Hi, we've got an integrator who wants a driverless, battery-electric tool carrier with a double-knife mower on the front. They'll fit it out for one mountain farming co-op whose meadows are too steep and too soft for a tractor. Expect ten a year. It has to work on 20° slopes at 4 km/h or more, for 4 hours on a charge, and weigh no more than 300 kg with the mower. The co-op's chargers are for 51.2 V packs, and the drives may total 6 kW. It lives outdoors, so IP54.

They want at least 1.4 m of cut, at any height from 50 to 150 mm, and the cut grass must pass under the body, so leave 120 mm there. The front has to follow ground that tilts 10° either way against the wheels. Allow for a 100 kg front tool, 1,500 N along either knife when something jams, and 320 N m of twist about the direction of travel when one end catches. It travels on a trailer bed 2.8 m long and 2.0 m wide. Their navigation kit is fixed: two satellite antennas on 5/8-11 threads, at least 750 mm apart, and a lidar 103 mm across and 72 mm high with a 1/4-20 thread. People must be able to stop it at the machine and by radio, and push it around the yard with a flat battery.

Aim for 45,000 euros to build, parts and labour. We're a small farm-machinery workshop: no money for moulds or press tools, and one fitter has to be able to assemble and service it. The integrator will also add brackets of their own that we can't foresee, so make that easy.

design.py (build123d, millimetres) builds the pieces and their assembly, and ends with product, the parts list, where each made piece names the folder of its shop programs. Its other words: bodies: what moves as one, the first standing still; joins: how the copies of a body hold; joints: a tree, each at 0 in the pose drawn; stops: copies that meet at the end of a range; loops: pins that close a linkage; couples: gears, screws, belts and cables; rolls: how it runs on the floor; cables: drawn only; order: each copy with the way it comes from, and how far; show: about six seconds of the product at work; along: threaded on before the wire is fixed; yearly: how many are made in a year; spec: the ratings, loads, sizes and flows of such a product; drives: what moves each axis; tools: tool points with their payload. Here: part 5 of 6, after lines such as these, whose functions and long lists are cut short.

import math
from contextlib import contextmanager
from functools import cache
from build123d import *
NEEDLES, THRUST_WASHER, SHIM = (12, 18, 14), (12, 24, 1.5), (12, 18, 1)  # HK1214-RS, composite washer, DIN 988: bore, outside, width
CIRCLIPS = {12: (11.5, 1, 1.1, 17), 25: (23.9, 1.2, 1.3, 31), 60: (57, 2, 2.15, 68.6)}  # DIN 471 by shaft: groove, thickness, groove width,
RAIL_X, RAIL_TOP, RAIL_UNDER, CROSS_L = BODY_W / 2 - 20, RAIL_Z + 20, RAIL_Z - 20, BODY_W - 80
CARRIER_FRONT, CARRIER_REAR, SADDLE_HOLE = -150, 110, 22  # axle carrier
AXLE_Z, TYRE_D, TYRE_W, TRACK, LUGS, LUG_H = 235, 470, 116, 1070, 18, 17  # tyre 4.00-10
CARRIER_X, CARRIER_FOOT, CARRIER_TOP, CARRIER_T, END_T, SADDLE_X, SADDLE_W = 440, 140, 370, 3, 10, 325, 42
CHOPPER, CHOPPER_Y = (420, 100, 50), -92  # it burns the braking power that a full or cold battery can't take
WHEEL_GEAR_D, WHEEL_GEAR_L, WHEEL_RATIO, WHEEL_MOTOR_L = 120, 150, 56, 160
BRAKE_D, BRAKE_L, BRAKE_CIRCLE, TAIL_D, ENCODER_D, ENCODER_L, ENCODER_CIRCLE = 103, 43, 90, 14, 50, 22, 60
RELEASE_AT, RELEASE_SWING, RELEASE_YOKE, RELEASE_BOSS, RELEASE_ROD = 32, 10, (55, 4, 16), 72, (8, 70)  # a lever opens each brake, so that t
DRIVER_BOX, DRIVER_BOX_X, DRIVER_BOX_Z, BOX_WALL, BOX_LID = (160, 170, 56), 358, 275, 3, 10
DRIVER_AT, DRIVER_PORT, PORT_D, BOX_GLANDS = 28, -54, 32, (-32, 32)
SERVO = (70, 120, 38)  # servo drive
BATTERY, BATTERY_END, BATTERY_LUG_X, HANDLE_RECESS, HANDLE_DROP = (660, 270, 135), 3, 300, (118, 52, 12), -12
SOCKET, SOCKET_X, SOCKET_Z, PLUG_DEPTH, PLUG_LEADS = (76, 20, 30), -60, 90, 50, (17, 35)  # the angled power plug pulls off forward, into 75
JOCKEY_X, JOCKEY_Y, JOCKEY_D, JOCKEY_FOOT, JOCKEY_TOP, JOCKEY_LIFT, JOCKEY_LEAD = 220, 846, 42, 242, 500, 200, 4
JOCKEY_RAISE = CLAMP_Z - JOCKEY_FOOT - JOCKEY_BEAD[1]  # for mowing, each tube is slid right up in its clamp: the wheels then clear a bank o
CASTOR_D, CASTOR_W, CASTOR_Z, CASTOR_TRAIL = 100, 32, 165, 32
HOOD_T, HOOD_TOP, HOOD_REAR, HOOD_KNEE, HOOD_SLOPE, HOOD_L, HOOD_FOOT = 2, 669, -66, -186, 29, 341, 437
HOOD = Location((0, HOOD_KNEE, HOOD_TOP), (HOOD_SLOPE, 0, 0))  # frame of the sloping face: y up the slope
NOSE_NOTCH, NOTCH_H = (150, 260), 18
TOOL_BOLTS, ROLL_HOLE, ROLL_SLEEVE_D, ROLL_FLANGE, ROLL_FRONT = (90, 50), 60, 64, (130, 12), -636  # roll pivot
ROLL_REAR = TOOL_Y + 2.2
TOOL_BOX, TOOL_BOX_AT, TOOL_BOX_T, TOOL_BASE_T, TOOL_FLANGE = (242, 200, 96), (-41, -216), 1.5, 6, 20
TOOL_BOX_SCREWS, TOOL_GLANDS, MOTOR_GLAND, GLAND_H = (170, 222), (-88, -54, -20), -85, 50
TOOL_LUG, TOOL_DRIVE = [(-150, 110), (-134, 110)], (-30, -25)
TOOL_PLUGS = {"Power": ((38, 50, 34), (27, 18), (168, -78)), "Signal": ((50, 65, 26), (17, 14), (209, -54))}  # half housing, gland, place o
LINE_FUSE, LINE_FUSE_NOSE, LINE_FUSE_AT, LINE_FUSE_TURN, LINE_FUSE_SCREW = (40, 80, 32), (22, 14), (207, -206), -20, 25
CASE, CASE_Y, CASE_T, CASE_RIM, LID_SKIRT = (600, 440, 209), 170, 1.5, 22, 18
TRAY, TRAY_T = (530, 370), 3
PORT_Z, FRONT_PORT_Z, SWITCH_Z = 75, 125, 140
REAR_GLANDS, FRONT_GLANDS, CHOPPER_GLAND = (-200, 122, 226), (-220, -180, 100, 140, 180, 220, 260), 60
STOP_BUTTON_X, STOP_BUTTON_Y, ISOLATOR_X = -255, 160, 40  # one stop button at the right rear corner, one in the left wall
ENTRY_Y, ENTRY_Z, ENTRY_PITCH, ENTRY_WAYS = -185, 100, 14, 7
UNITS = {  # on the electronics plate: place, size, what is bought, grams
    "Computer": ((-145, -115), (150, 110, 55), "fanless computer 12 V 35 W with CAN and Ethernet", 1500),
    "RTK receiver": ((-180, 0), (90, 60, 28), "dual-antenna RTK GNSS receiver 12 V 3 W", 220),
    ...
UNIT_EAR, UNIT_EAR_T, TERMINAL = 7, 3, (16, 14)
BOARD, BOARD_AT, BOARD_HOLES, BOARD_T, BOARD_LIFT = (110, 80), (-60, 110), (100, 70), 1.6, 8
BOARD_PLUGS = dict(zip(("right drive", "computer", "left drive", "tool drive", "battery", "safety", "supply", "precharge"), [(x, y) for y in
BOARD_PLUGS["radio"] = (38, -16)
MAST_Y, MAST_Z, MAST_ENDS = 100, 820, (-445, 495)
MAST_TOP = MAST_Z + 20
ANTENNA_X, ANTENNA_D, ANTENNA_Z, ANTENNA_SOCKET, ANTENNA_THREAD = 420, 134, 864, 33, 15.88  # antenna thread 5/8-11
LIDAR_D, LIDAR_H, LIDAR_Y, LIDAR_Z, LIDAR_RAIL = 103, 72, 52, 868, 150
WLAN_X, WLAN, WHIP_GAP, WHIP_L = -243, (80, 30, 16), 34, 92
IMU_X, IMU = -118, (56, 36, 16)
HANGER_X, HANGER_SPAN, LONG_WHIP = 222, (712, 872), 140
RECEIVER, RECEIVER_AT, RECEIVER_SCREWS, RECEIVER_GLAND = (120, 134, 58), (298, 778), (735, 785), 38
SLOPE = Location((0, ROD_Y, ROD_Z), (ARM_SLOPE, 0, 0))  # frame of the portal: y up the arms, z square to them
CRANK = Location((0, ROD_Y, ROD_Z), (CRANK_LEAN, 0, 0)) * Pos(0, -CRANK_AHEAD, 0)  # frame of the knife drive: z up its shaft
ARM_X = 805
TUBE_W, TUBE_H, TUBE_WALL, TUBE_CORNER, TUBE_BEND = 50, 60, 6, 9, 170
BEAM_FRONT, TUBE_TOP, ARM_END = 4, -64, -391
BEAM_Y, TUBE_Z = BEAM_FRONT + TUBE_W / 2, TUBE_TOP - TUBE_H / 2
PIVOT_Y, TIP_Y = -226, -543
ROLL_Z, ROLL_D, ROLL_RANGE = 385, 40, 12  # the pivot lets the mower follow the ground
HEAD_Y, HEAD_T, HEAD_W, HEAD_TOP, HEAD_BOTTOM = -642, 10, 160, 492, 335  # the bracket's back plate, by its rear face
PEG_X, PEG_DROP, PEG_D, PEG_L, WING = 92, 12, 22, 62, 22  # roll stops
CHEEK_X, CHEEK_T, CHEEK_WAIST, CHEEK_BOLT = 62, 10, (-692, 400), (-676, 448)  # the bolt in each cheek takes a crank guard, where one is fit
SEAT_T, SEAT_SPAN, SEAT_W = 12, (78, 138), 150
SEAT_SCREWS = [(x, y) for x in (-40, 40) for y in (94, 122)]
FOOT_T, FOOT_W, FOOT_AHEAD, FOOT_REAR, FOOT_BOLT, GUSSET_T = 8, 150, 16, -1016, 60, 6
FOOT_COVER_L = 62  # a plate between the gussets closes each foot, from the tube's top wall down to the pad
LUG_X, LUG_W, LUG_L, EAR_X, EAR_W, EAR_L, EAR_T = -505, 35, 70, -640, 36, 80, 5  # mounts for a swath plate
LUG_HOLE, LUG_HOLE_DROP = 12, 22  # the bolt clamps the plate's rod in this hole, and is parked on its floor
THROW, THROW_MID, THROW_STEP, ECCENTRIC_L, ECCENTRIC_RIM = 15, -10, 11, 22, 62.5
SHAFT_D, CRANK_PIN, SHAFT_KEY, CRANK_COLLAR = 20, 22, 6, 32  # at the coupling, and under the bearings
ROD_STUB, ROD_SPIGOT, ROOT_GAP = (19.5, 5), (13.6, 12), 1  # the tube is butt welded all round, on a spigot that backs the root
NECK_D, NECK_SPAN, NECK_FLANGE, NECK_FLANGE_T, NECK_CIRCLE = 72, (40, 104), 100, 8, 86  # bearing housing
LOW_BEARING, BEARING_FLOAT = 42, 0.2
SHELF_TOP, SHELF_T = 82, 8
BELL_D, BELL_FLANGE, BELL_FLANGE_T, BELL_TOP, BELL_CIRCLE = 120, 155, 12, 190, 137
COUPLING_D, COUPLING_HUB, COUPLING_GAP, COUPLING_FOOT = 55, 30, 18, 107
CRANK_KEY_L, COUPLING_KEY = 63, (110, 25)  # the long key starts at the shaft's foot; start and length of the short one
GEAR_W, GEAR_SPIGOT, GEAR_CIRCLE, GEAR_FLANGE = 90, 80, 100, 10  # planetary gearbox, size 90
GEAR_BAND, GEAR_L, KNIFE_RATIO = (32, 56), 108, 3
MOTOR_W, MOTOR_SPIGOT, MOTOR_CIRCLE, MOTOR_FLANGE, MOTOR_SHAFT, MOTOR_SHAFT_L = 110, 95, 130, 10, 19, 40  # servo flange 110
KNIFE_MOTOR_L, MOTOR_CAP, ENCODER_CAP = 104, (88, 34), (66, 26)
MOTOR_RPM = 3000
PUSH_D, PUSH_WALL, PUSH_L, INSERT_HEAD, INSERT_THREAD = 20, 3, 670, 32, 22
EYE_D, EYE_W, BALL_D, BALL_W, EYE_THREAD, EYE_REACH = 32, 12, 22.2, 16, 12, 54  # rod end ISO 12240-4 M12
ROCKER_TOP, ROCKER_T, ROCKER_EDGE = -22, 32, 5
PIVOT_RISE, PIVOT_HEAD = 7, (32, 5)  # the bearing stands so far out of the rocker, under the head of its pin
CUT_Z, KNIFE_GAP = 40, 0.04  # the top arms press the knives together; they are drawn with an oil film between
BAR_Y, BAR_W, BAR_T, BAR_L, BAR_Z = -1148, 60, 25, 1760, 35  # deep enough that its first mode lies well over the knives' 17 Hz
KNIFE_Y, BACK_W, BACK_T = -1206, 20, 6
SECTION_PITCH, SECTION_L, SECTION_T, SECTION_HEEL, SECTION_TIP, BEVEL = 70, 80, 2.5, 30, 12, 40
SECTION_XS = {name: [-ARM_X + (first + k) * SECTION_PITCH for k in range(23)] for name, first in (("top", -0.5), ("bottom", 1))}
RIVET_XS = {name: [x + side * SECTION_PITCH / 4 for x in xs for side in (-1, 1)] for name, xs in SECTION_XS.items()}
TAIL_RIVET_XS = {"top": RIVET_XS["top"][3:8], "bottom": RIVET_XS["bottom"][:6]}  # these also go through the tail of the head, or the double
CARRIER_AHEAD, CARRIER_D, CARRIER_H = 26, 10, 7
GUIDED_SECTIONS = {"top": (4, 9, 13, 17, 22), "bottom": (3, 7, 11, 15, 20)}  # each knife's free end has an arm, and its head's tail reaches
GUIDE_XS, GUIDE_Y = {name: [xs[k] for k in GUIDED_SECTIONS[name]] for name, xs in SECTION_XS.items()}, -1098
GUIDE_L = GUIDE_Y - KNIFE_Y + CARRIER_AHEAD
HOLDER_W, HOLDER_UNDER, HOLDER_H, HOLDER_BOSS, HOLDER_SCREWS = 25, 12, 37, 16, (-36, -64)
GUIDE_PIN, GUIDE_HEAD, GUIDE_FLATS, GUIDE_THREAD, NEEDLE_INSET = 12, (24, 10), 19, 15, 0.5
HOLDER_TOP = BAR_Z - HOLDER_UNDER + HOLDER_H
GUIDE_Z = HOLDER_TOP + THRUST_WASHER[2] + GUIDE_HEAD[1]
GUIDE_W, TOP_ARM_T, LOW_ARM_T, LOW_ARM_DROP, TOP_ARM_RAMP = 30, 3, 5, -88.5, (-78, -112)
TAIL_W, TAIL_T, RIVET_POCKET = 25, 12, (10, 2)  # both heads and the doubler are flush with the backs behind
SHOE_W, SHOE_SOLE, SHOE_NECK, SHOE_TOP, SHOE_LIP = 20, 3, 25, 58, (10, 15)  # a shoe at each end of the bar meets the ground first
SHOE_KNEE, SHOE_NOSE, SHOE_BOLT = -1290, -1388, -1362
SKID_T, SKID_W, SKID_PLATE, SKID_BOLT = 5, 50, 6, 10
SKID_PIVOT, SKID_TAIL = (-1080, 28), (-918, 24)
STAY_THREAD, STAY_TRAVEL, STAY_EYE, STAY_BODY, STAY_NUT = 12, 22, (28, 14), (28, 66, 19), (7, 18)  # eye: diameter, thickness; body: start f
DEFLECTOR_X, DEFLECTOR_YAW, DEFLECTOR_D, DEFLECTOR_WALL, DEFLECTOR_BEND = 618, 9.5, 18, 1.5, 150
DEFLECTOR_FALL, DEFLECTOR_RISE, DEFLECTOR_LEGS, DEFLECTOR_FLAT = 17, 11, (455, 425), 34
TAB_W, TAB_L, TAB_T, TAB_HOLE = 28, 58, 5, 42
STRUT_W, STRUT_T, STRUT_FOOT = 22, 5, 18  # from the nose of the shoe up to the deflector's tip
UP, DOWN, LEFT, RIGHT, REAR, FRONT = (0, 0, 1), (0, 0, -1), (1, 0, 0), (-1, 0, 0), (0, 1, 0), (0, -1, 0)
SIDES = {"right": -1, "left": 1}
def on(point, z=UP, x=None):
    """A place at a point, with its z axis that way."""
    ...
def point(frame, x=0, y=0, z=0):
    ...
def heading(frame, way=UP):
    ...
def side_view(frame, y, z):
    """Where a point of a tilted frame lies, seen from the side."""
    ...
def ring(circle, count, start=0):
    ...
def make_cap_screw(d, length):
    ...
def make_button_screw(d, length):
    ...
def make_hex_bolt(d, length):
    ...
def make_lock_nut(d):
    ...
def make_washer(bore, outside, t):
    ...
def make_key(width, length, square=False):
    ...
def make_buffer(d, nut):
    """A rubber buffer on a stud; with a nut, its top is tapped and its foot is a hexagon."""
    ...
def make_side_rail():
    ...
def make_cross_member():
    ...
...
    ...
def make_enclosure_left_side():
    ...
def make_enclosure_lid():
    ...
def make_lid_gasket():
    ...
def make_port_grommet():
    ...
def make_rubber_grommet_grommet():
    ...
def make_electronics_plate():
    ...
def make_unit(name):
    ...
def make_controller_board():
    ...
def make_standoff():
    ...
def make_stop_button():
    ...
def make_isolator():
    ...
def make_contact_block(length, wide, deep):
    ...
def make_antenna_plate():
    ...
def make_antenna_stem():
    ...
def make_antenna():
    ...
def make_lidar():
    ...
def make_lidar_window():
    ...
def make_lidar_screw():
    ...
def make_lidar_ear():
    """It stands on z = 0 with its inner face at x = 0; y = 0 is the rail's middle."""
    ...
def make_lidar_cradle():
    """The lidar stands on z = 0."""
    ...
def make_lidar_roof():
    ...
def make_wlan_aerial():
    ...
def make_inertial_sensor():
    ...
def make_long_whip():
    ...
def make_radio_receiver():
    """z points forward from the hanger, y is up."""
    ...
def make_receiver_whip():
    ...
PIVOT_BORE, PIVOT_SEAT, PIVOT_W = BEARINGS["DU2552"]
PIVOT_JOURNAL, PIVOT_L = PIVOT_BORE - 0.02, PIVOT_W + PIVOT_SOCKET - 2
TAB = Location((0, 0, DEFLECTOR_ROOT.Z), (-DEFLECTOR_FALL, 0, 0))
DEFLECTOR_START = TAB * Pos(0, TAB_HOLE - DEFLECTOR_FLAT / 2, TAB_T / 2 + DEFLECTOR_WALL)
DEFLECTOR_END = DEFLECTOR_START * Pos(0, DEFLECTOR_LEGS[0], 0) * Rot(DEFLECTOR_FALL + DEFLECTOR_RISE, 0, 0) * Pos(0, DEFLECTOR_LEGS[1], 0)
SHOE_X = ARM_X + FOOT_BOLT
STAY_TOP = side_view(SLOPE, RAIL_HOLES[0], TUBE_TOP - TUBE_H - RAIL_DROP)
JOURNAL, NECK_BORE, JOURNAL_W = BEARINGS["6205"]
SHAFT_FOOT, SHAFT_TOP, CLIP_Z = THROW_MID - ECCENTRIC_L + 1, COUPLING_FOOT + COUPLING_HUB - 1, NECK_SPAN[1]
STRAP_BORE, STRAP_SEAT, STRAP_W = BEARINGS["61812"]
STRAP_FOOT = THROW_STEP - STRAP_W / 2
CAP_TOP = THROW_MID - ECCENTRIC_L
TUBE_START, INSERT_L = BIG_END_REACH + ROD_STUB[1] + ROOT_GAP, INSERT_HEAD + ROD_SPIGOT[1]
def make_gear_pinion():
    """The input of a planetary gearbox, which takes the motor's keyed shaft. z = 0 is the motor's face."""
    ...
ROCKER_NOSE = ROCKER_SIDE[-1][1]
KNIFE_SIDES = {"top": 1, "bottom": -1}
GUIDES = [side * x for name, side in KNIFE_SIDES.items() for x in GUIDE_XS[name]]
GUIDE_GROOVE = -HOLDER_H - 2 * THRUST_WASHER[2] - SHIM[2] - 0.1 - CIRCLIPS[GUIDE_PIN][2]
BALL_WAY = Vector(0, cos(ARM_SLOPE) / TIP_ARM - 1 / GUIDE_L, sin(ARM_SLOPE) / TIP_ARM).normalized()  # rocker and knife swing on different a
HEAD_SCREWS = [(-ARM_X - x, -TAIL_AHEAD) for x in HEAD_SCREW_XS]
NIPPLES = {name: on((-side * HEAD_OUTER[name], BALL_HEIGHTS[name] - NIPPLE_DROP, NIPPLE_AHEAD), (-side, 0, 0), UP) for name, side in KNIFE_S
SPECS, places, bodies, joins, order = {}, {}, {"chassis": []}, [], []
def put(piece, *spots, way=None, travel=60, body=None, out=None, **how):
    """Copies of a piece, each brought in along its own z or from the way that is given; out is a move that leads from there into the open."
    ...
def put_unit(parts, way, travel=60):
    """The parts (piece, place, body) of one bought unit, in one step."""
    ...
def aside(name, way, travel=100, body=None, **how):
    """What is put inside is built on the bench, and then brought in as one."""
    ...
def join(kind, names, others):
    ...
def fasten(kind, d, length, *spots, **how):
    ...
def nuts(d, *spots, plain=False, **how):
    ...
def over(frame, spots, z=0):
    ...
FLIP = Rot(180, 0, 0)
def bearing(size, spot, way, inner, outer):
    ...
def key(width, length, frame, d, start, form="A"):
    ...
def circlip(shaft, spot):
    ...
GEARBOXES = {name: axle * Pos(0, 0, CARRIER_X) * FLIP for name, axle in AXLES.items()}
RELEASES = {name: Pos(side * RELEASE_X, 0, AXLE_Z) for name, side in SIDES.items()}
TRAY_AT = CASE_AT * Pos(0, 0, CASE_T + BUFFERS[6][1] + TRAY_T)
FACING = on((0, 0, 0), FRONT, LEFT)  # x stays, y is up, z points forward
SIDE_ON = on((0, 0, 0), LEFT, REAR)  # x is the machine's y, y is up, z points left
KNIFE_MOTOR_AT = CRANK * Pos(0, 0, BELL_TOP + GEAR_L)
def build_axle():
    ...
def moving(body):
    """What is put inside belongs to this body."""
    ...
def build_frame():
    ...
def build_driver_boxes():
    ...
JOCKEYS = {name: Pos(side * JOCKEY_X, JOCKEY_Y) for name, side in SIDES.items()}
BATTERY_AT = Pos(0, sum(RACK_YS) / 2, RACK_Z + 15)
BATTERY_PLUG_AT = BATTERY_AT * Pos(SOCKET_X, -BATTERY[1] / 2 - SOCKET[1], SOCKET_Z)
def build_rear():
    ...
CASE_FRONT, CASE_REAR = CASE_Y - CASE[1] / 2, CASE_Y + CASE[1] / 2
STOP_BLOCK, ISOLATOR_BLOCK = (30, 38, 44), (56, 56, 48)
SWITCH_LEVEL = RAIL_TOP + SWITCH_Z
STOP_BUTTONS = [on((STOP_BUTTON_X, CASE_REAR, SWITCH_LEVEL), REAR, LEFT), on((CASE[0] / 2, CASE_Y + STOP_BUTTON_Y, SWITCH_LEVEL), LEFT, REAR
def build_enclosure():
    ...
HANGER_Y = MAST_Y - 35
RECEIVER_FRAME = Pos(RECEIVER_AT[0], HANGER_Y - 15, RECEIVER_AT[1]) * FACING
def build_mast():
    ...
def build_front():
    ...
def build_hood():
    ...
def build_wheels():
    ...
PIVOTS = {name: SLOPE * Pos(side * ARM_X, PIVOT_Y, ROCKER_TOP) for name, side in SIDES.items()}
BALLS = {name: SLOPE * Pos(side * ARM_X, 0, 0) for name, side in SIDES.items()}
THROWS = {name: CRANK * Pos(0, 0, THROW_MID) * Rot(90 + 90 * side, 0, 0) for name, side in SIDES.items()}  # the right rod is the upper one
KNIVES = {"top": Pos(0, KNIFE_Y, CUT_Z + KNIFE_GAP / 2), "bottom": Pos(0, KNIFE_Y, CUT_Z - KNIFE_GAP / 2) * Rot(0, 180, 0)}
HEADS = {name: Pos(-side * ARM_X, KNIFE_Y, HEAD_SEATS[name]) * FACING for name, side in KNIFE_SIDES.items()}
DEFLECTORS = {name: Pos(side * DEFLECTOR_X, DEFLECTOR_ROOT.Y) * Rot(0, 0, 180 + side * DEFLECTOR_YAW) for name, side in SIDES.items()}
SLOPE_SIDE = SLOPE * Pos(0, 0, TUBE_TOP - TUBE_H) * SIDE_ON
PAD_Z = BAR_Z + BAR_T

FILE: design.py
def build_portal():
    """All MAG fillets, in a jig."""
    normal = heading(SLOPE)
    tube = put("Portal tube", SLOPE * Pos(0, 0, TUBE_Z))
    join("weld", tube, put("Pivot sleeve", *[SLOPE * Pos(side * ARM_X, PIVOT_Y, TUBE_TOP) for side in SIDES.values()], travel=80))
    cheeks = put("Head cheek", *[Pos(x - CHEEK_T / 2, 0) * SIDE_ON for x in (-CHEEK_X, CHEEK_X)], way=UP)
    with aside("head plate", REAR):
        plate = put("Head plate", Pos(0, HEAD_Y) * FACING)
        join("weld", plate, put("Roll pin", on((0, HEAD_Y, ROLL_Z), REAR)) + put("Stop peg", *[on((x, HEAD_Y - HEAD_T, ROLL_Z - PEG_DROP), REAR) for x in (-PEG_X, PEG_X)]))
    join("weld", cheeks, tube + plate + put("Head seat", CRANK * Pos(0, 0, SHELF_TOP - SHELF_T - SEAT_T)))
    mouth = side_view(SLOPE, ARM_END, TUBE_TOP - TUBE_WALL)
    cover_fall = math.degrees(math.asin((mouth[1] - PAD_Z - FOOT_T) / FOOT_COVER_L))
    for name, side in SIDES.items():
        x = side * ARM_X
        cover = put("Foot cover", Location((x, *mouth), (cover_fall, 0, 0)))
        gussets = [put("Foot gusset", Pos(x + way * (TUBE_W + GUSSET_T) / 2 - GUSSET_T / 2, 0) * SIDE_ON, way=(way, 0, 0))[0] for way in (-1, 1)]
        pad = put("Foot pad", Pos(x, 0, PAD_Z), way=DOWN)
        join("weld", gussets, tube + pad)
        join("weld", cover, tube + gussets + pad)
        join("weld", pad, put("Skid lug", Pos(x + SKID_PLATE / 2, *SKID_PIVOT) * SIDE_ON, way=DOWN))
        join("weld", tube, put("Skid rail", Pos(x - SKID_PLATE / 2, 0) * SLOPE_SIDE, way=-normal))
        join("weld", tube, put("Deflector tab", DEFLECTORS[name] * TAB * Rot(0, 90 + 90 * side, 0), way=heading(SLOPE, FRONT)))
    join("weld", tube, put("Corner guard", SLOPE * Pos(0, 0, TUBE_TOP - 14), way=RIGHT))
    lug = SLOPE * Pos(LUG_X, BEAM_FRONT + TUBE_W + 12.5, TUBE_TOP - TUBE_H + 8)
    join("weld", tube, put("Plate lug", lug, way=heading(SLOPE, REAR)) + put("Plate ear", SLOPE * Pos(EAR_X, BEAM_FRONT + TUBE_W + EAR_T, TUBE_TOP - TUBE_H + 12) * FACING, way=heading(SLOPE, REAR)))
    return lug


def build_knife(name, way):
    """The rivets go in from the back; their ends are upset into the sections' sinks, and the sliding face is then ground flat."""
    at, up = KNIVES[name], heading(KNIVES[name])
    with aside(f"{name} knife", way, 150, f"{name} knife"):
        back = put(f"{name.title()} knife back", at * Pos(0, 0, SECTION_T))
        sections = put("Knife section" if name == "top" else "Serrated section", *over(at, [(x, 0) for x in SECTION_XS[name]]), way=-up)
        short = [x for x in RIVET_XS[name] if x not in TAIL_RIVET_XS[name]]
        rivets = put("Knife rivet", *over(at, [(x, 0) for x in short]), travel=20)
        join("stake", rivets, back)
        for k, rivet in {RIVET_XS[name].index(x) // 2: rivet for x, rivet in zip(short, rivets)}.items():
            join("stake", [rivet], [sections[k]])
        for k, stud in zip(GUIDED_SECTIONS[name], put("Carrier stud", *over(at, [(x, -CARRIER_AHEAD) for x in GUIDE_XS[name]]), travel=20)):
            join("stake", [stud], [sections[k]])
        tail = put("Top knife head", HEADS[name], way=UP) if name == "top" else put("Knife doubler", at * Pos(0, 0, SECTION_T + BACK_T))
        join("stake", put("Tail rivet", *over(at, [(x, 0) for x in TAIL_RIVET_XS[name]]), travel=30), tail)
        if name == "top":
            put("Grease nipple", HEADS[name] * NIPPLES[name], travel=10)


def couple_knives():
    """Each head is slid onto its rocker's ball from the front."""
    with moving("bottom knife"):
        put("Bottom knife head", HEADS["bottom"], way=BALL_WAY)
        fasten("Sunk screw", 8, 25, *over(KNIVES["bottom"], HEAD_SCREWS, SECTION_T + BACK_T + TAIL_T))
        put("Grease nipple", HEADS["bottom"] * NIPPLES["bottom"], travel=10)
    build_knife("top", BALL_WAY)
    guide_arms("top")


def guide_arms(name):
    side = KNIFE_SIDES[name]
    for k, x in enumerate(side * x for x in GUIDE_XS[name]):
        with moving(f"{name} arm {k + 1}"):
            boss, under = HOLDER_TOP + THRUST_WASHER[2], on((x, GUIDE_Y, BAR_Z - HOLDER_UNDER), DOWN)
            put("Thrust washer", Pos(x, GUIDE_Y, HOLDER_TOP), body="portal")
            put("Guide pin", Pos(x, GUIDE_Y, boss))
            put("Thrust washer", under, body="portal")
            put("Shim ring", under * Pos(0, 0, THRUST_WASHER[2]))
            circlip(GUIDE_PIN, Pos(x, GUIDE_Y, boss + GUIDE_GROOVE + CIRCLIPS[GUIDE_PIN][2]) * FLIP)
            with aside(f"{name} arm {k + 1}", UP, 80):
                arm = put(f"{name.title()} arm", Pos(x, GUIDE_Y, GUIDE_Z))
                join("press", arm, put("Tip bush", KNIVES[name] * Pos(side * x, -CARRIER_AHEAD, SECTION_T), way=(0, 0, -side), travel=12))
            fasten("Button screw", 8, 16, Pos(x, GUIDE_Y, GUIDE_Z + (TOP_ARM_T if name == "top" else LOW_ARM_T)))


def build_bar():
    with aside("cutter bar", FRONT, 250):
        put("Bar back", Pos(0, BAR_Y, BAR_Z))
        holders = put("Guide holder", *[Pos(x, GUIDE_Y, BAR_Z) * SIDE_ON for x in GUIDES], way=DOWN)
        fasten("Cap screw", 8, 35, *[Pos(x, GUIDE_Y + y, PAD_Z) for x in GUIDES for y in HOLDER_SCREWS])
        upper = put("Needle bearing", *[on((x, GUIDE_Y, HOLDER_TOP - NEEDLE_INSET), DOWN) for x in GUIDES], way=UP, travel=20)
        lower = put("Needle bearing", *[Pos(x, GUIDE_Y, BAR_Z - HOLDER_UNDER + NEEDLE_INSET) for x in GUIDES], way=DOWN, travel=20)
        for holder, *cups in zip(holders, upper, lower):
            join("press", [holder], cups)  # with their seals outward
        guide_arms("bottom")
        build_knife("bottom", UP)
    fasten("Hex bolt", 10, 30, *[Pos(side * (ARM_X - FOOT_BOLT), BAR_Y, PAD_Z + FOOT_T) for side in SIDES.values()])


def build_shoes():
    put("Bar shoe", *[Pos(side * SHOE_X, 0) * SIDE_ON for side in SIDES.values()], way=DOWN)
    fasten("Hex bolt", 10, 50, *[Pos(side * SHOE_X, BAR_Y, PAD_Z + FOOT_T) for side in SIDES.values()])


def build_skids():
    for side in SIDES.values():
        x = side * ARM_X
        with aside(f"skid {side + 1}", DOWN):
            join("weld", put("Skid sole", Pos(x, 0)), put("Skid web", Pos(x - SKID_PLATE / 2, 0) * SIDE_ON, way=UP))
        middle = (Vector(0, *STAY_TOP) + Vector(0, *SKID_TAIL)) / 2 + (x + SKID_PLATE / 2, 0, 0)
        put("Skid stay", on(middle, LEFT, Vector(0, *STAY_TOP) - Vector(0, *SKID_TAIL)))
        fasten("Hex bolt", SKID_BOLT, 25, on((x + 1.5 * SKID_PLATE, *SKID_PIVOT), LEFT), travel=80, out=(0, 0, -300))
        fasten("Hex bolt", SKID_BOLT, 35, *[on((x + SKID_PLATE / 2 + STAY_EYE[1], *spot), LEFT) for spot in (SKID_TAIL, STAY_TOP)], travel=80, out=(0, 0, -300))
        nuts(SKID_BOLT, *[on((x - SKID_PLATE / 2, *spot), RIGHT) for spot in (SKID_PIVOT, SKID_TAIL, STAY_TOP)])


def build_rockers():
    normal = heading(SLOPE)
    for name in SIDES:
        at, body = PIVOTS[name], f"{name} rocker"
        with aside(body, normal, 80, body):
            join("press", put("Rocker", at), bearing("DU2552", at * Pos(0, 0, PIVOT_RISE - PIVOT_W), normal, "portal", body)[1:])
            put("Ball stud", at * on((0, ROCKER_NOSE, -ROCKER_T / 2), FRONT, LEFT))
        put("Pivot pin", at * Pos(0, 0, PIVOT_RISE), travel=PIVOT_L + 5)
        fasten("Cap screw", 10, 100, at * Pos(0, 0, PIVOT_RISE + PIVOT_HEAD[1]))
        put("Ball spacer", at * Pos(0, -PIVOT_Y, 0), body=body)

def build_crank():
    up = heading(CRANK)
    with aside("crank unit", heading(SLOPE), 200):
        put("Crank shelf", CRANK * Pos(0, 0, SHELF_TOP - SHELF_T))
        put("Crank housing", CRANK)
        fasten("Cap screw", 5, 16, *over(CRANK, ring(NECK_CIRCLE, 4, 45), SHELF_TOP + NECK_FLANGE_T))
        low, high = bearing("6205", CRANK * Pos(0, 0, LOW_BEARING), -up, "crank", "portal"), bearing("6205", CRANK * Pos(0, 0, CLIP_Z - JOURNAL_W), up, "crank", "portal")
        with moving("crank"):
            shaft = put("Crank shaft", CRANK, way=-up, travel=120)
            circlip(JOURNAL, CRANK * Pos(0, 0, CLIP_Z))
            keys = key(SHAFT_KEY, CRANK_KEY_L, CRANK, CRANK_PIN, SHAFT_FOOT, "B") + key(SHAFT_KEY, COUPLING_KEY[1], CRANK, SHAFT_D, COUPLING_KEY[0])
            join("press", shaft, [low[0], high[0], *keys])
            put("Flywheel", CRANK, way=-up, travel=70)
            for name, side in SIDES.items():
                at, rod = THROWS[name] * Pos(0, THROW, 0), f"{name} rod"
                centre, ball = point(at, 0, 0, THROW_STEP), BALLS[name].position
                level = (ball - centre - up * (ball - centre).dot(up)).normalized()
                spigot = centre + level * (TUBE_START + ROD_SPIGOT[1] / 2)
                along = (ball - spigot).normalized()  # the jig tips the tube on its spigot toward the rocker's joint
                with aside(rod, -up, 70, rod):
                    eye_at, tube_at = on(centre, -heading(at), level), on(spigot - along * ROD_SPIGOT[1] / 2, along)
                    eye, tube = put("Big end", eye_at), put("Push rod", tube_at)
                    seat = tube_at * Pos(0, 0, PUSH_L + ROOT_GAP + INSERT_HEAD)
                    join("weld", tube, eye + put("Rod insert", seat))  # TIG, through the whole wall
                    nuts(EYE_THREAD, seat, plain=True)
                    normal = heading(SLOPE)
                    put_unit([("Rod end eye", on(ball, normal - along * along.dot(normal), along)), ("Rod end ball", BALLS[name], f"{name} rocker")], along)
                    inner, outer = bearing("61812", at * Pos(0, 0, STRAP_FOOT), -heading(at), "crank", rod)
                    join("press", eye, [outer])
                    put("Bore circlip 78", eye_at * Pos(0, 0, STRAP_W / 2) * Rot(0, 0, 180), travel=20)
                    with moving("crank"):
                        join("press", put("Eccentric", at, way=-heading(at)), [inner])
                        circlip(STRAP_BORE, at * Pos(0, 0, STRAP_FOOT + STRAP_W))
            put("Crank cap", CRANK, way=-up)
            fasten("Cap screw", 8, 30, CRANK * Pos(0, 0, CAP_TOP - 15) * FLIP)
            put_unit([("Slip hub", CRANK * Pos(0, 0, COUPLING_FOOT)), ("Coupling spider", CRANK * Pos(0, 0, COUPLING_FOOT + COUPLING_HUB)),
                      ("Coupling hub", CRANK * Pos(0, 0, COUPLING_FOOT + 2 * COUPLING_HUB + COUPLING_GAP) * FLIP)], up)
    fasten("Cap screw", 10, 20, *over(CRANK, SEAT_SCREWS, SHELF_TOP))
    for name in SIDES:
        fasten("Cap screw", EYE_THREAD, 55, BALLS[name] * Pos(0, 0, BALL_W / 2), body=f"{name} rocker")
    put("Bell", CRANK, travel=120)
    fasten("Cap screw", 6, 20, *over(CRANK, ring(BELL_CIRCLE, 6), SHELF_TOP + BELL_FLANGE_T))
    gear = CRANK * Pos(0, 0, BELL_TOP)
    put_unit([("Knife gear case", gear), ("Knife gear ring", gear), ("Knife gear output", gear, "crank"), ("Knife gear pinion", KNIFE_MOTOR_AT, "knife rotor")], up)
    for x, y in ring(GEAR_CIRCLE, 4, 45):
        fasten("Cap screw", 6, 20, gear * Pos(x, y, GEAR_FLANGE), out=heading(gear, (3 * x, 3 * y, 0)))
    put_unit([("Knife motor stator", KNIFE_MOTOR_AT), ("Knife motor rotor", KNIFE_MOTOR_AT, "knife rotor")], up)
    fasten("Cap screw", 8, 25, *over(KNIFE_MOTOR_AT, ring(MOTOR_CIRCLE, 4, 45), MOTOR_FLANGE))


def build_deflectors():
    for name, at in DEFLECTORS.items():
        root, tip = at * DEFLECTOR_START * Pos(0, DEFLECTOR_FLAT / 2, 0), at * DEFLECTOR_END * Pos(0, -DEFLECTOR_FLAT / 2, 0)
        put(f"{name.title()} deflector strut", at)
        fasten("Button screw", 8, 16, Pos(SIDES[name] * SHOE_X, SHOE_BOLT, SHOE_TOP + STRUT_T))
        put("Deflector", at * DEFLECTOR_START, travel=15)
        fasten("Button screw", 8, 20, *[end * Pos(0, 0, DEFLECTOR_WALL) for end in (root, tip)])
        nuts(8, *[end * Pos(0, 0, -DEFLECTOR_WALL - TAB_T) * FLIP for end in (root, tip)])


def build_mower():
    with aside("mower", FRONT, 200, "portal"):
        lug = build_portal()
        fasten("Hex bolt", 10, 35, lug * Pos(0, 0, LUG_L - LUG_HOLE_DROP - math.sqrt(LUG_HOLE ** 2 - 8 ** 2) / 2 + 35))
        fasten("Hex bolt", 8, 14, *[on((side * (CHEEK_X + CHEEK_T / 2), *CHEEK_BOLT), (side, 0, 0)) for side in SIDES.values()])
        build_skids()
        build_bar()
        build_rockers()
        couple_knives()
        build_shoes()
        build_deflectors()
        build_crank()
    with moving("portal"):
        put("Roll washer", on((0, ROLL_REAR, ROLL_Z), REAR), travel=30)
        fasten("Hex bolt", 12, 30, on((0, ROLL_REAR + 6, ROLL_Z), REAR))


for stage in (build_axle, build_frame, build_driver_boxes, build_rear, build_enclosure, build_mast, build_front, build_mower, build_hood, build_wheels):
    stage()


# ================================================================ cables
# 51.2 V, up to 150 A, from the battery: main fuse 150 A, isolator, both contactors (bridged by the precharge unit), plus bus; back by the minus bus. 25 mm2.
#   Right, left and knife servo drive, 45 A each at full power: a pair of 10 mm2 from the buses, fused 70 A; the knife's pair runs through the line fuse and the power plug.
#   Each drive feeds its motor by 3 x 6 mm2, and a wheel's drive also that wheel's brake (24 V 1 A) and encoder (5 V); the knife motor's encoder lead is in its bundle.
#   The brake chopper hangs on the buses by a pair of 4 mm2, fused 30 A: from 59 V it takes up to 27 A, and 1 kW for good (0.9 kW come back down 20 degrees at full speed).
#   Behind the isolator, three control fuses of 10 A feed the two converters and the precharge unit.
#   The battery is charged at its power socket; the leads have slack for pulling its plug. Fuses, switches and converters bear 75 V or more.
# 24 V 10 A, from its converter: safety relay, contactor coils, radio receiver, controller board.
# 12 V 8 A, from its converter: computer, RTK receiver and router; the computer feeds lidar and inertial sensor, the RTK receiver both antennas.
# Both stop buttons, in series, and the radio stop open the safety relay's two channels: both contactors drop, the drives lose their torque enable and the brakes close.
# CAN and torque enable run from the controller board to each drive, the knife's through the signal plug; CAN also to battery, computer and radio receiver,
# whose travel, steering and knife commands it carries. The controller ramps the wheels at 0.5 m/s2 at most, so that the mower stays down.
# Grey and thin black cables have several cores. The plugs and lugs at the cables' ends are left out
cables = []
BEND, LOOP = 3.3, 70  # bend radius in diameters, and that of a free loop
BLACK_CABLE, RED_CABLE, GREY_CABLE = "black rubber", "red rubber", "grey rubber"


def cable(d, finish, *points, on_portal=0, wide=()):
    """A cable through these corners, bent round each, and in a wide loop round some. The last on_portal of its places move with the portal."""
    points = [Vector(p) for p in points]
    ways = [(b - a).normalized() for a, b in zip(points, points[1:])]
    through = [(points[0], ways[0])]
    for k, (corner, before, after) in enumerate(zip(points[1:], ways, ways[1:]), 1):
        lead = (LOOP if k in wide else BEND * d) * math.tan(math.radians(before.get_angle(after) / 2))
        through += [(corner - before * lead, before), (corner + after * lead, after)]
    through.append((points[-1], ways[-1]))
    cables.append({"d": d, "finish": finish, "through": [["portal" if k >= len(through) - on_portal else "chassis", [round(v, 2) for v in at], [round(v, 4) for v in way]] for k, (at, way) in enumerate(through)]})


def terminal(name, k, y=0):
    """The top of a unit's terminal, counted from the right."""
    (x0, y0), (length, _, high), _, _ = UNITS[name]
    return point(TRAY_AT, x0 + (k - 1.5) * length / 4, y0 + y, high + TERMINAL[1])


def lifted(at, z):
    return Vector(at.X, at.Y, z)


def link(d, finish, start, end, level):
    cable(d, finish, start, lifted(start, level), lifted(end, level), end)


PLUGS = {name: point(TRAY_AT, BOARD_AT[0] + x, BOARD_AT[1] + y, BOARD_LIFT + 2 - TRAY_T + BOARD_T) for name, (x, y) in BOARD_PLUGS.items()}
REAR_Z, FRONT_Z = RAIL_TOP + PORT_Z, RAIL_TOP + FRONT_PORT_Z
PAIR = Vector(2.3, 2.3, 2.3)  # half the distance between two cores that share a gland


def wire_supply():
    for finish, lead, x, end in ((RED_CABLE, PLUG_LEADS[0], REAR_GLANDS[1], terminal("Main fuse", 0, 8)), (BLACK_CABLE, PLUG_LEADS[1], REAR_GLANDS[2], terminal("Minus bus", 3, 8))):
        root, end = point(BATTERY_PLUG_AT, SOCKET[0] / 2 + 16, -lead), end - (0, 0, TERMINAL[1] / 2)
        cable(10, finish, root, (x, root.Y, root.Z), (x, root.Y, REAR_Z), (x, CASE_REAR - 40, REAR_Z), (x, end.Y + 40, end.Z), end)
    fuse, switch_y = terminal("Main fuse", 3), CASE_REAR - CASE_T - ISOLATOR_BLOCK[2]
    cable(10, RED_CABLE, fuse, lifted(fuse, SWITCH_LEVEL), (140, switch_y + 22, SWITCH_LEVEL), (ISOLATOR_X + ISOLATOR_BLOCK[0] / 2, switch_y + 22, SWITCH_LEVEL))
    first = terminal("Contactor", 0)
    cable(10, RED_CABLE, (first.X, switch_y, SWITCH_LEVEL), lifted(first, SWITCH_LEVEL), first)
    link(10, RED_CABLE, terminal("Contactor", 3), terminal("Second contactor", 0), 606)
    link(10, RED_CABLE, terminal("Second contactor", 3), terminal("Plus bus", 3, 4), 622)
    for finish, start, level, shift in ((RED_CABLE, terminal("Plus bus", 3, -5), 562, PAIR), (BLACK_CABLE, terminal("Minus bus", 2, -6), 556, -PAIR)):
        way = [(CHOPPER_GLAND, 62, level), (CHOPPER_GLAND, -10, FRONT_Z), (CHOPPER_GLAND, CHOPPER_Y - 4, FRONT_Z), (CHOPPER_GLAND, CHOPPER_Y, CARRIER_TOP + CHOPPER[2] + 14)]
        cable(5, finish, start, lifted(start, level), *[Vector(p) + shift for p in way])
    data, can = point(BATTERY_AT, -BATTERY[0] / 2 - 12, 0, BATTERY[2] / 2 + 50), PLUGS["battery"]
    cable(7, "yellow rubber", data, data - (26, 0, 0), (-356, 520, 476), (-300, 455, 462), (REAR_GLANDS[0], 455, REAR_Z), (REAR_GLANDS[0], can.Y, REAR_Z), lifted(can, REAR_Z), can)


def wire_controls():
    for start, end, level, finish in (
            (terminal("Contactor", 0, 5), terminal("Control fuses", 0), 590, RED_CABLE),
            (terminal("Control fuses", 1), terminal("Converter 24 V", 2), 640, RED_CABLE), (terminal("Minus bus", 0, -4), terminal("Converter 24 V", 3), 562, BLACK_CABLE),
            (terminal("Control fuses", 3), terminal("Converter 12 V", 1), 646, RED_CABLE), (terminal("Minus bus", 3, -5), terminal("Converter 12 V", 3), 562, BLACK_CABLE),
            (terminal("Converter 24 V", 0), terminal("Safety relay", 3, -4), 616, GREY_CABLE), (terminal("Converter 24 V", 1), PLUGS["supply"], 622, GREY_CABLE),
            (terminal("Converter 12 V", 0), terminal("Computer", 3, -4), 578, GREY_CABLE), (terminal("Computer", 2, 4), terminal("RTK receiver", 3), 578, GREY_CABLE),
            (terminal("Computer", 3, 4), terminal("Router", 3), 584, GREY_CABLE), (terminal("Computer", 2, -4), PLUGS["computer"], 628, GREY_CABLE),
            (terminal("Safety relay", 3, 4), terminal("Contactor", 1), 594, GREY_CABLE), (terminal("Safety relay", 2, 4), terminal("Second contactor", 1), 634, GREY_CABLE),
            (terminal("Safety relay", 1, 4), PLUGS["safety"], 594, GREY_CABLE), (terminal("Precharge unit", 0), PLUGS["precharge"], 550, GREY_CABLE),
            (terminal("Precharge unit", 1), terminal("Control fuses", 2), 550, RED_CABLE), (terminal("Precharge unit", 3), terminal("Second contactor", 3, 8), 588, RED_CABLE)):
        link(5, finish, start, end, level)
    relay = terminal("Safety relay", 0, 4)
    cable(5, GREY_CABLE, (STOP_BUTTON_X, CASE_REAR - CASE_T - STOP_BLOCK[2], SWITCH_LEVEL), (STOP_BUTTON_X, relay.Y + 40, SWITCH_LEVEL), lifted(relay, SWITCH_LEVEL), relay)
    link(5, GREY_CABLE, *[point(spot, 0, 0, -CASE_T - STOP_BLOCK[2] / 2) + (0, 0, STOP_BLOCK[1] / 2) for spot in STOP_BUTTONS], 656)
    radio, x = point(RECEIVER_FRAME, RECEIVER_GLAND, -RECEIVER[1] / 2 - 18, 18), FRONT_GLANDS[-1]
    way = [radio, lifted(radio, FRONT_Z), Vector(radio.X, CASE_FRONT - 50, FRONT_Z), Vector(x, CASE_FRONT - 50, FRONT_Z), Vector(x, 0, FRONT_Z)]
    for end, level, shift in ((terminal("Safety relay", 2, -4), 654, -PAIR), (PLUGS["radio"], 668, PAIR)):
        cable(5, BLACK_CABLE, *[p + shift for p in way], Vector(x, 60, level) + (shift.X, 0, 0), lifted(end, level), end)


def drive_leads(k, power_x, signal_x, plug, levels):
    """From the buses and the board out through the front glands: the first corners of plus, minus and signal."""
    starts = terminal("Plus bus", k), terminal("Minus bus", k), PLUGS[plug]
    return [[start, lifted(start, level), Vector(x, 30, level) + shift, Vector(x, -15, FRONT_Z) + shift] for start, level, x, shift in zip(starts, levels, (power_x, power_x, signal_x), (PAIR, -PAIR, Vector()))]


def wire_wheel(name, side):
    plus, minus, signal = drive_leads(1 + side, side * FRONT_GLANDS[5], side * FRONT_GLANDS[4], f"{name} drive", (602, 618, 590) if side < 0 else (584, 578, 662))
    y, socket_x, port = CARRIER_FRONT - DRIVER_BOX[2] / 2, DRIVER_BOX_X + DRIVER_AT - SERVO[0] / 2 - 4, DRIVER_BOX_X + DRIVER_PORT

    def mirror_x(*points):
        return [Vector(side * x, y, z) for x, y, z in points]

    def down(x, way):
        z = DRIVER_BOX_Z + way * BOX_GLANDS[1]
        return mirror_x((x, y - 44, FRONT_Z), (x, y - 44, 410), (x, y, 360), (x, y, z), (socket_x - 48, y, z), (socket_x - 16, y, DRIVER_BOX_Z + way * 44), (socket_x, y, DRIVER_BOX_Z + way * 44))

    cable(6, RED_CABLE, *plus, *[p + PAIR for p in down(FRONT_GLANDS[5], 1)])
    cable(6, BLACK_CABLE, *minus, *[p - PAIR for p in down(FRONT_GLANDS[5], 1)])
    cable(7, GREY_CABLE, *signal, *down(FRONT_GLANDS[4], -1))
    rear, z = CARRIER_X - WHEEL_GEAR_L - WHEEL_MOTOR_L, DRIVER_BOX_Z
    brake, encoder = rear - 7, rear - BRAKE_L - ENCODER_L / 2
    cable(12, "orange rubber", *mirror_x((socket_x, y, z), (port + 3, y, z), (port + 3, -96, z), (rear + 40, -96, 347), (rear + 40, 0, 347), (rear + 40, 0, AXLE_Z + MOTOR_W / 2 + 16)))
    cable(5, GREY_CABLE, *mirror_x((socket_x, y, z + 22), (port - 5, y, z + 8), (port - 5, -120, z + 8), (brake, -120, AXLE_Z + 20), (brake, -80, AXLE_Z), (brake, -BRAKE_D / 2, AXLE_Z)))
    cable(5, GREY_CABLE, *mirror_x((socket_x, y, z - 22), (port - 5, y, z - 8), (port - 5, -128, z - 8), (200, -100, AXLE_Z - 20), (160, -70, AXLE_Z - 20), (encoder, -70, AXLE_Z - 20),
                                   (encoder, -45, AXLE_Z), (encoder, -ENCODER_D / 2, AXLE_Z)))


def wire_tool():
    plus, minus, signal = drive_leads(1, FRONT_GLANDS[3], FRONT_GLANDS[2], "tool drive", (572, 570, 614))
    nose_y, low, fuse = side_view(HOOD, -HOOD_L, 0)[0], RAIL_TOP + 9, LINE_FUSE[1] / 2

    def gland(kind, way, out=0, aside=0):
        """On the hood, in line with a connector: the tip of its plug's gland (way 1) or its socket's (-1), or further out."""
        (_, length, high), (_, nose_l), _ = TOOL_PLUGS[kind]
        return point(PLUG_FRAMES[kind], aside, way * (length + nose_l + out), high / 2)

    def under_hood(start, x, turn):
        """Out through the notch in the hood's nose, and back up its slope."""
        return [Vector(start, turn, FRONT_Z), Vector(x, turn - 160, low), Vector(x, nose_y - 26, low), Vector(x, nose_y - 26, low + 46), point(HOOD, x + 4, 45 - HOOD_L, 20)]

    for leads, shift, aside in ((plus, PAIR, 3.2), (minus, -PAIR, -3.2)):
        low_end, top_end = [point(HOOD * FUSE_FRAME, aside, y, LINE_FUSE[2] / 2) for y in (-fuse - LINE_FUSE_NOSE[1], fuse)]
        cable(6, BLACK_CABLE, *leads, *[p + shift for p in under_hood(FRONT_GLANDS[3], NOSE_NOTCH[0] + 18, -230)], low_end)
        cable(6, BLACK_CABLE, top_end, *[point(HOOD, *gland("Power", -1, out, aside)) for out in (22, 0)])
    rise = [point(HOOD, *gland("Signal", -1, out)) for out in (44, 0)]
    cable(6, BLACK_CABLE, *signal, *under_hood(FRONT_GLANDS[2], NOSE_NOTCH[1] - 28, -170), *rise, wide=(len(signal) + 5,))
    (x0, y0), high = TOOL_BOX_AT, TOOL_BASE_T + GLAND_H
    socket_y, socket_z = y0 + TOOL_DRIVE[1] + SERVO[0] / 2 + 4, TOOL_BASE_T + SERVO[2] - 14
    loops = ([gland("Power", 1, 0, 5.2), gland("Power", 1, 20, 5.2), (32, 66, 46), (-168, 62, 46)], [gland("Power", 1, 0, -5.2), gland("Power", 1, 20, -5.2), (28, 56, 42), (-150, 52, 42)],
             [gland("Signal", 1), gland("Signal", 1, 20), (95, 72, 42), (-170, 58, 62)])
    for k, (d, x, loop) in enumerate(zip((10, 10, 6), TOOL_GLANDS, loops)):
        x, socket_x = x0 + x, x0 + TOOL_DRIVE[0] + 22 * (k - 2)
        inside = (x, -72, high), (x, y0 + 76, high), (socket_x, socket_y + 16, socket_z), (socket_x, socket_y, socket_z)
        cable(d, BLACK_CABLE, *[point(HOOD, *p) for p in (*loop, *inside)], wide=(2, 3))
    x, socket_x, box = x0 + MOTOR_GLAND, x0 + TOOL_DRIVE[0] + 44, point(KNIFE_MOTOR_AT, -MOTOR_W / 2 - 3, 0, KNIFE_MOTOR_L + 15)
    inside = [(socket_x, socket_y, socket_z), (socket_x, socket_y + 42, socket_z), (x0 + 96, socket_y + 42, high), (x0 + 96, y0 - 40, high), (x, y0 - 40, high), (x, y0 - TOOL_BOX[1] / 2 - 66, high)]
    cable(12, "white plastic", *[point(HOOD, *p) for p in inside], (-106, -574, 598), (-76, -630, 604), (-28, -712, 576), box - (55, -20, 25), box, on_portal=3)


def wire_mast():
    """Seven thin cables run behind the beam and down the right post, and enter by the grommets."""
    back, side = MAST_Y + 20, -RAIL_X - 20
    antennas = [[(x, MAST_Y + ANTENNA_SOCKET, z) for z in (ANTENNA_Z + 4, MAST_TOP - 4)] for x in (-ANTENNA_X, ANTENNA_X)]
    aerials = [[(WLAN_X + x, MAST_Y + WLAN[1] / 2, MAST_TOP + 12), (WLAN_X + x, back + 20, MAST_TOP + 12)] for x in (-WHIP_GAP / 2, WHIP_GAP / 2)]
    whip = [(HANGER_X, HANGER_Y + 14, HANGER_SPAN[1] + 4), (HANGER_X, back + 14, HANGER_SPAN[1] + 4)]
    sensor = [(IMU_X, MAST_Y + IMU[1] / 2, MAST_TOP + 12), (IMU_X, back + 24, MAST_TOP + 12)]
    lidar = [(-0.3 * LIDAR_D, LIDAR_Y + 0.4 * LIDAR_D, LIDAR_Z + 9), (-62, back + 14, LIDAR_Z + 9)]
    ends = [terminal("RTK receiver", 0), terminal("RTK receiver", 1), terminal("Router", 0), terminal("Router", 1), terminal("Router", 2), terminal("Computer", 1), terminal("Computer", 0)]
    for k, (start, end, z) in enumerate(zip((*antennas, *aerials, whip, sensor, lidar), ends, [RAIL_TOP + z for z in ENTRY_ZS])):
        out, across, x = 3.2 + 5.4 * (k % 2), 5.4 * (k // 2) - 14, start[-1][0]
        drop = min(x, side - 22 - across)
        beam = [(max(x - 25, drop), back + out, MAST_Z + across), (drop, back + out, MAST_Z + across)][:1 + (x > side)] + [(drop, back + out, MAST_Z - 42)]
        post = [(side - out, MAST_Y + across, 752), (side - out, MAST_Y + across, 562 - across), (side, 30, z - 12), (side + 35, CASE_Y + ENTRY_Y, z)]
        riser, level = Vector(-245 - 6 * k, CASE_Y + ENTRY_Y, z), 634 + 6 * k
        cable(5, BLACK_CABLE, *start, *beam, *post, riser, lifted(riser, level), lifted(end, level), end)


wire_supply()
wire_controls()
for name, side in SIDES.items():
    wire_wheel(name, side)
wire_tool()
wire_mast()


# ================================================================ how it moves
def hinge(name, on_body, moves, frame, **more):
    return {"name": name, "type": "hinge", "on": on_body, "moves": moves, "at": list(frame.position), "axis": list(heading(frame)), **more}


def pin(first, second, frame, **more):
    return {"between": [first, second], "at": list(frame.position), "axis": list(heading(frame)), **more}


joints = [hinge("portal roll", "chassis", "portal", on((0, ROLL_FRONT, ROLL_Z), REAR), range=[-ROLL_RANGE, ROLL_RANGE], holds_by="load"),
          hinge("crank", "portal", "crank", CRANK * Pos(0, 0, LOW_BEARING)), hinge("knife rotor", "portal", "knife rotor", KNIFE_MOTOR_AT)]
stops = [{"joint": "portal roll", "at": side * ROLL_RANGE, "between": [f"Stop peg-{k}", f"Roll buffer-{k}"]} for k, side in ((1, -1), (2, 1))]
couples = [{"follows": "knife rotor", "drive": "crank", "ratio": KNIFE_RATIO, "between": ["Knife gear pinion-1", "Knife gear output-1"], "unit": True}]
drives = [{"joint": "crank", "by": ["Knife motor stator-1", "Knife motor rotor-1"], "rated": 18.5, "peak": 45, "speed": 6 * MOTOR_RPM / KNIFE_RATIO, "brake": False}]
loops = []
for k, (name, side) in enumerate(SIDES.items(), 1):
    knife, x = ("top", "bottom")[k - 1], side * TRACK / 2
    joints += [hinge(f"{name} wheel", "chassis", f"{name} wheel", on((x, 0, AXLE_Z), LEFT)),
               hinge(f"{name} rotor", "chassis", f"{name} rotor", on(point(GEARBOXES[name], 0, 0, WHEEL_GEAR_L), LEFT)),
               hinge(f"{name} rod", "crank", f"{name} rod", THROWS[name] * Pos(0, THROW, THROW_STEP)),
               hinge(f"{name} rocker", "portal", f"{name} rocker", PIVOTS[name]),
               hinge(f"{name} release", "chassis", f"{name} release", RELEASES[name] * Rot(90 - 90 * side, 0, 0), range=[0, RELEASE_SWING], holds_by=[f"Release yoke-{k}", f"Brake magnet-{k}"]),
               {**hinge(f"{name} jockey tube", "chassis", f"{name} jockey tube", JOCKEYS[name] * Pos(0, 0, CLAMP_MIDDLE), range=[0, JOCKEY_RAISE], holds_by=[f"Jockey clamp-{k}", f"Jockey tube-{k}"]), "type": "slide"},
               hinge(f"{name} jockey crank", f"{name} jockey tube", f"{name} jockey crank", JOCKEYS[name] * Pos(0, 0, JOCKEY_TOP), range=[0, 360 * JOCKEY_LIFT / JOCKEY_LEAD],
                     holds_by=[f"Jockey crank-{k}", f"Jockey tube-{k}"]),
               {**hinge(f"{name} jockey leg", f"{name} jockey tube", f"{name} jockey leg", JOCKEYS[name] * Pos(0, 0, JOCKEY_FOOT) * FLIP, range=[0, JOCKEY_LIFT]), "type": "slide"},
               hinge(f"{name} jockey swivel", f"{name} jockey leg", f"{name} jockey fork", JOCKEYS[name] * Pos(0, 0, SWIVEL_Z)),
               hinge(f"{name} jockey wheel", f"{name} jockey fork", f"{name} jockey wheel", JOCKEYS[name] * on((0, CASTOR_TRAIL, CASTOR_Z), LEFT))]
    stops += [{"joint": f"{name} jockey leg", "at": 0, "between": [f"Jockey leg-{k}", f"Jockey tube-{k}"]},
              {"joint": f"{name} jockey leg", "at": JOCKEY_LIFT, "between": [f"Jockey leg-{k}", f"Jockey crank-{k}"]},
              *[{"joint": f"{name} jockey tube", "at": at, "between": [f"Jockey tube-{k}", f"Jockey clamp-{k}"]} for at in (0, JOCKEY_RAISE)],
              *[{"joint": f"{name} release", "at": at, "between": [f"Release lever-{k}", "Carrier rear-1"]} for at in (0, RELEASE_SWING)]]
    couples += [{"follows": f"{name} rotor", "drive": f"{name} wheel", "ratio": WHEEL_RATIO, "between": [f"Wheel gear pinion-{k}", f"Wheel gear output-{k}"], "unit": True},
                {"follows": f"{name} jockey leg", "drive": f"{name} jockey crank", "ratio": JOCKEY_LEAD / 360, "between": [f"Jockey leg-{k}", f"Jockey crank-{k}"], "unit": True}]
    drives += [{"joint": f"{name} wheel", "by": [f"Wheel motor stator-{k}", f"Wheel motor rotor-{k}"], "rated": 290, "peak": 450, "speed": round(6 * MOTOR_RPM / WHEEL_RATIO), "brake": True}]
    studs = [Pos(-side * x, GUIDE_Y - GUIDE_L, CUT_Z) for x in GUIDE_XS[knife]]
    joints += [hinge(f"{knife} arm {n}", "portal", f"{knife} arm {n}", Pos(-side * x, GUIDE_Y, BAR_Z)) for n, x in enumerate(GUIDE_XS[knife], 1)]
    joints += [hinge(f"{knife} knife", f"{knife} arm 1", f"{knife} knife", studs[0])]
    loops += [pin(f"{knife} knife", f"{knife} arm {n}", stud) for n, stud in enumerate(studs[1:], 2)]
    # The rod end is a ball joint, and its rod gives by 0.1 along the crank
    loops += [pin(f"{name} rod", f"{name} rocker", BALLS[name], type="slot", along=list(heading(CRANK))),
              pin(f"{knife} knife", f"{name} rocker", on(point(SLOPE, side * ARM_X, TIP_Y, ROCKER_TOP - ROCKER_T / 2), BALL_WAY.cross(Vector(LEFT))), type="slot", along=list(BALL_WAY))]


def copies(name, piece):
    return [spot * piece for spot in places[name]]


if __name__ == "__main__":
    assembly = Compound(children=[
        *copies("Carrier top", make_carrier_top()),  # Carrier top
        *copies("Clinch nut M5", make_clinch_nut(5)),  # Clinch nut M5
        *copies("Carrier front", make_carrier_front()),  # Carrier front
        *copies("Wall pad", make_wall_pad()),  # Wall pad
        *copies("Clinch nut M4", make_clinch_nut(4)),  # Clinch nut M4
        *copies("Carrier rear", make_carrier_rear()),  # Carrier rear
        *copies("Bulkhead", make_bulkhead()),  # Bulkhead
        *copies("Carrier end", make_carrier_end()),  # Carrier end
        *copies("Brake chopper", make_brake_chopper()),  # Brake chopper
        *copies("Cap screw M5x10", make_cap_screw(5, 10)),  # Cap screw M5x10
        *copies("Lower rail", make_lower_rail()),  # Lower rail
        *copies("Cap screw M8x30", make_cap_screw(8, 30)),  # Cap screw M8x30
        *copies("Arm foot", make_arm_foot()),  # Arm foot
        *copies("Right rear arm", make_right_rear_arm()),  # Right rear arm
        *copies("Hex bolt M10x35", make_hex_bolt(10, 35)),  # Hex bolt M10x35
        *copies("Lock nut M10", make_lock_nut(10)),  # Lock nut M10
        *copies("Left rear arm", make_left_rear_arm()),  # Left rear arm
        *copies("Wheel gear case", make_wheel_gear_case()),  # Wheel gear case
        *copies("Wheel gear output", make_wheel_gear_output()),  # Wheel gear output
        *copies("Wheel gear pinion", make_gear_pinion()),  # Wheel gear pinion
        *copies("Wheel motor stator", make_wheel_motor_stator()),  # Wheel motor stator
        *copies("Wheel motor rotor", make_wheel_motor_rotor()),  # Wheel motor rotor
        *copies("Cap screw M8x25", make_cap_screw(8, 25)),  # Cap screw M8x25
        *copies("Brake magnet", make_brake_magnet()),  # Brake magnet
        *copies("Brake disc", make_brake_disc()),  # Brake disc
        *copies("Release yoke", make_release_yoke()),  # Release yoke
        *copies("Cap screw M5x50", make_cap_screw(5, 50)),  # Cap screw M5x50
        *copies("Encoder case", make_encoder_case()),  # Encoder case
        *copies("Encoder ring", make_encoder_ring()),  # Encoder ring
        *copies("Cap screw M3x8", make_cap_screw(3, 8)),  # Cap screw M3x8
        *copies("Release lever", make_release_lever()),  # Release lever
        *copies("Hub housing", make_hub_housing()),  # Hub housing
        *copies("Taper cup", make_taper_cup()),  # Taper cup
        *copies("Taper cone", make_taper_cone()),  # Taper cone
        *copies("Shaft seal", make_shaft_seal()),  # Shaft seal
        *copies("Hub shaft", make_hub_shaft()),  # Hub shaft
        *copies("Slotted nut", make_slotted_nut()),  # Slotted nut
        *copies("Key 10x56", make_key(10, 56)),  # Key 10x56

        *copies("Cap screw M8x35", make_cap_screw(8, 35)),  # Cap screw M8x35
        *copies("Carrier floor", make_carrier_floor()),  # Carrier floor
        *copies("Button screw M5x8", make_button_screw(5, 8)),  # Button screw M5x8
        *copies("Side rail", make_side_rail()),  # Side rail
        *copies("Cross member", make_cross_member()),  # Cross member
        *copies("Slot nut 40 M6", make_slot_nut(40, 6)),  # Slot nut 40 M6
        *copies("Slot nut 40 M8", make_slot_nut(40, 8)),  # Slot nut 40 M8
        *copies("Front member", make_front_member()),  # Front member
        *copies("Cap screw M8x45", make_cap_screw(8, 45)),  # Cap screw M8x45
        *copies("Front post", make_front_post()),  # Front post
        *copies("Rear skirt", make_rear_skirt()),  # Rear skirt
        *copies("Front skirt", make_front_skirt()),  # Front skirt
        *copies("Button screw M6x12", make_button_screw(6, 12)),  # Button screw M6x12
        *copies("Hex bolt M8x14", make_hex_bolt(8, 14)),  # Hex bolt M8x14
        *copies("Driver box", make_driver_box()),  # Driver box
        *copies("Port grommet", make_port_grommet()),  # Port grommet
        *copies("Cable gland", make_cable_gland()),  # Cable gland
        *copies("Gland nut", make_gland_nut()),  # Gland nut
        *copies("Servo drive", make_servo_drive()),  # Servo drive
        *copies("Cap screw M4x12", make_cap_screw(4, 12)),  # Cap screw M4x12
        *copies("Driver lid", make_driver_lid()),  # Driver lid
        *copies("Cap screw M4x16", make_cap_screw(4, 16)),  # Cap screw M4x16
        *copies("Rack member", make_rack_member()),  # Rack member
        *copies("Rack side", make_rack_side()),  # Rack side
        *copies("Slot nut 30 M6", make_slot_nut(30, 6)),  # Slot nut 30 M6
        *copies("Cap screw M6x35", make_cap_screw(6, 35)),  # Cap screw M6x35
        *copies("End cap 30", make_end_cap(30)),  # End cap 30
        *copies("Battery", make_battery()),  # Battery
        *copies("Battery plug", make_battery_plug()),  # Battery plug
        *copies("Jockey beam", make_jockey_beam()),  # Jockey beam
        *copies("Jockey plate", make_jockey_plate()),  # Jockey plate
        *copies("Jockey clamp", make_jockey_clamp()),  # Jockey clamp
        *copies("Jockey tube", make_jockey_tube()),  # Jockey tube
        *copies("Jockey crank", make_jockey_crank()),  # Jockey crank
        *copies("Jockey knob", make_jockey_knob()),  # Jockey knob
        *copies("Jockey leg", make_jockey_leg()),  # Jockey leg
        *copies("Jockey fork", make_jockey_fork()),  # Jockey fork
        *copies("Jockey wheel", make_jockey_wheel()),  # Jockey wheel
        *copies("Clamping lever", make_clamping_lever()),  # Clamping lever
        *copies("Enclosure", make_enclosure()),  # Enclosure
        *copies("Enclosure right side", make_enclosure_right_side()),  # Enclosure right side
        *copies("Enclosure left side", make_enclosure_left_side()),  # Enclosure left side
        *copies("Bonded seal", make_washer(6.5, 11, 1)),  # Bonded seal
        *copies("Hex bolt M6x14", make_hex_bolt(6, 14)),  # Hex bolt M6x14
        *copies("Tray buffer", make_buffer(6, True)),  # Tray buffer
        *copies("Electronics plate", make_electronics_plate()),  # Electronics plate
        *copies("Standoff", make_standoff()),  # Standoff
        *copies("Controller board", make_controller_board()),  # Controller board
        *copies("Computer", make_unit("Computer")),  # Computer
        *copies("RTK receiver", make_unit("RTK receiver")),  # RTK receiver
        *copies("Router", make_unit("Router")),  # Router
        *copies("Safety relay", make_unit("Safety relay")),  # Safety relay
        *copies("Converter 24 V", make_unit("Converter 24 V")),  # Converter 24 V
        *copies("Converter 12 V", make_unit("Converter 12 V")),  # Converter 12 V
        *copies("Plus bus", make_unit("Plus bus")),  # Plus bus
        *copies("Minus bus", make_unit("Minus bus")),  # Minus bus
        *copies("Contactor", make_unit("Contactor")),  # Contactor
        *copies("Second contactor", make_unit("Second contactor")),  # Second contactor
        *copies("Main fuse", make_unit("Main fuse")),  # Main fuse
        *copies("Control fuses", make_unit("Control fuses")),  # Control fuses
        *copies("Precharge unit", make_unit("Precharge unit")),  # Precharge unit
        *copies("Cap screw M4x8", make_cap_screw(4, 8)),  # Cap screw M4x8
        *copies("Cap screw M6x8", make_cap_screw(6, 8)),  # Cap screw M6x8
        *copies("Grommet", make_rubber_grommet_grommet()),  # Grommet
        *copies("Stop button", make_stop_button()),  # Stop button
        *copies("Stop contacts", make_contact_block(*STOP_BLOCK)),  # Stop contacts
        *copies("Isolator", make_isolator()),  # Isolator
        *copies("Isolator contacts", make_contact_block(*ISOLATOR_BLOCK)),  # Isolator contacts
        *copies("Lid gasket", make_lid_gasket()),  # Lid gasket
        *copies("Seal spacer", make_seal_spacer()),  # Seal spacer
        *copies("Enclosure lid", make_enclosure_lid()),  # Enclosure lid
        *copies("Sealing washer", make_washer(5.1, 10, 1)),  # Sealing washer
        *copies("Button screw M5x10", make_button_screw(5, 10)),  # Button screw M5x10
        *copies("Mast beam", make_mast_beam()),  # Mast beam
        *copies("End cap 40", make_end_cap(40)),  # End cap 40
        *copies("Mast post", make_mast_post()),  # Mast post
        *copies("Antenna plate", make_antenna_plate()),  # Antenna plate
        *copies("Antenna stem", make_antenna_stem()),  # Antenna stem
        *copies("Antenna", make_antenna()),  # Antenna
        *copies("WLAN aerial", make_wlan_aerial()),  # WLAN aerial
        *copies("Inertial sensor", make_inertial_sensor()),  # Inertial sensor
        *copies("Lidar rail", make_lidar_rail()),  # Lidar rail
        *copies("Button screw M6x50", make_button_screw(6, 50)),  # Button screw M6x50
        *copies("Lidar ear", make_lidar_ear()),  # Lidar ear
        *copies("Lidar cradle", make_lidar_cradle()),  # Lidar cradle
        *copies("Lidar", make_lidar()),  # Lidar
        *copies("Lidar window", make_lidar_window()),  # Lidar window
        *copies("Lidar screw", make_lidar_screw()),  # Lidar screw
        *copies("Lidar roof", make_lidar_roof()),  # Lidar roof
        *copies("Hanger", make_hanger()),  # Hanger
        *copies("Button screw M6x40", make_button_screw(6, 40)),  # Button screw M6x40
        *copies("Long whip", make_long_whip()),  # Long whip
        *copies("Radio receiver", make_radio_receiver()),  # Radio receiver
        *copies("Receiver whip", make_receiver_whip()),  # Receiver whip
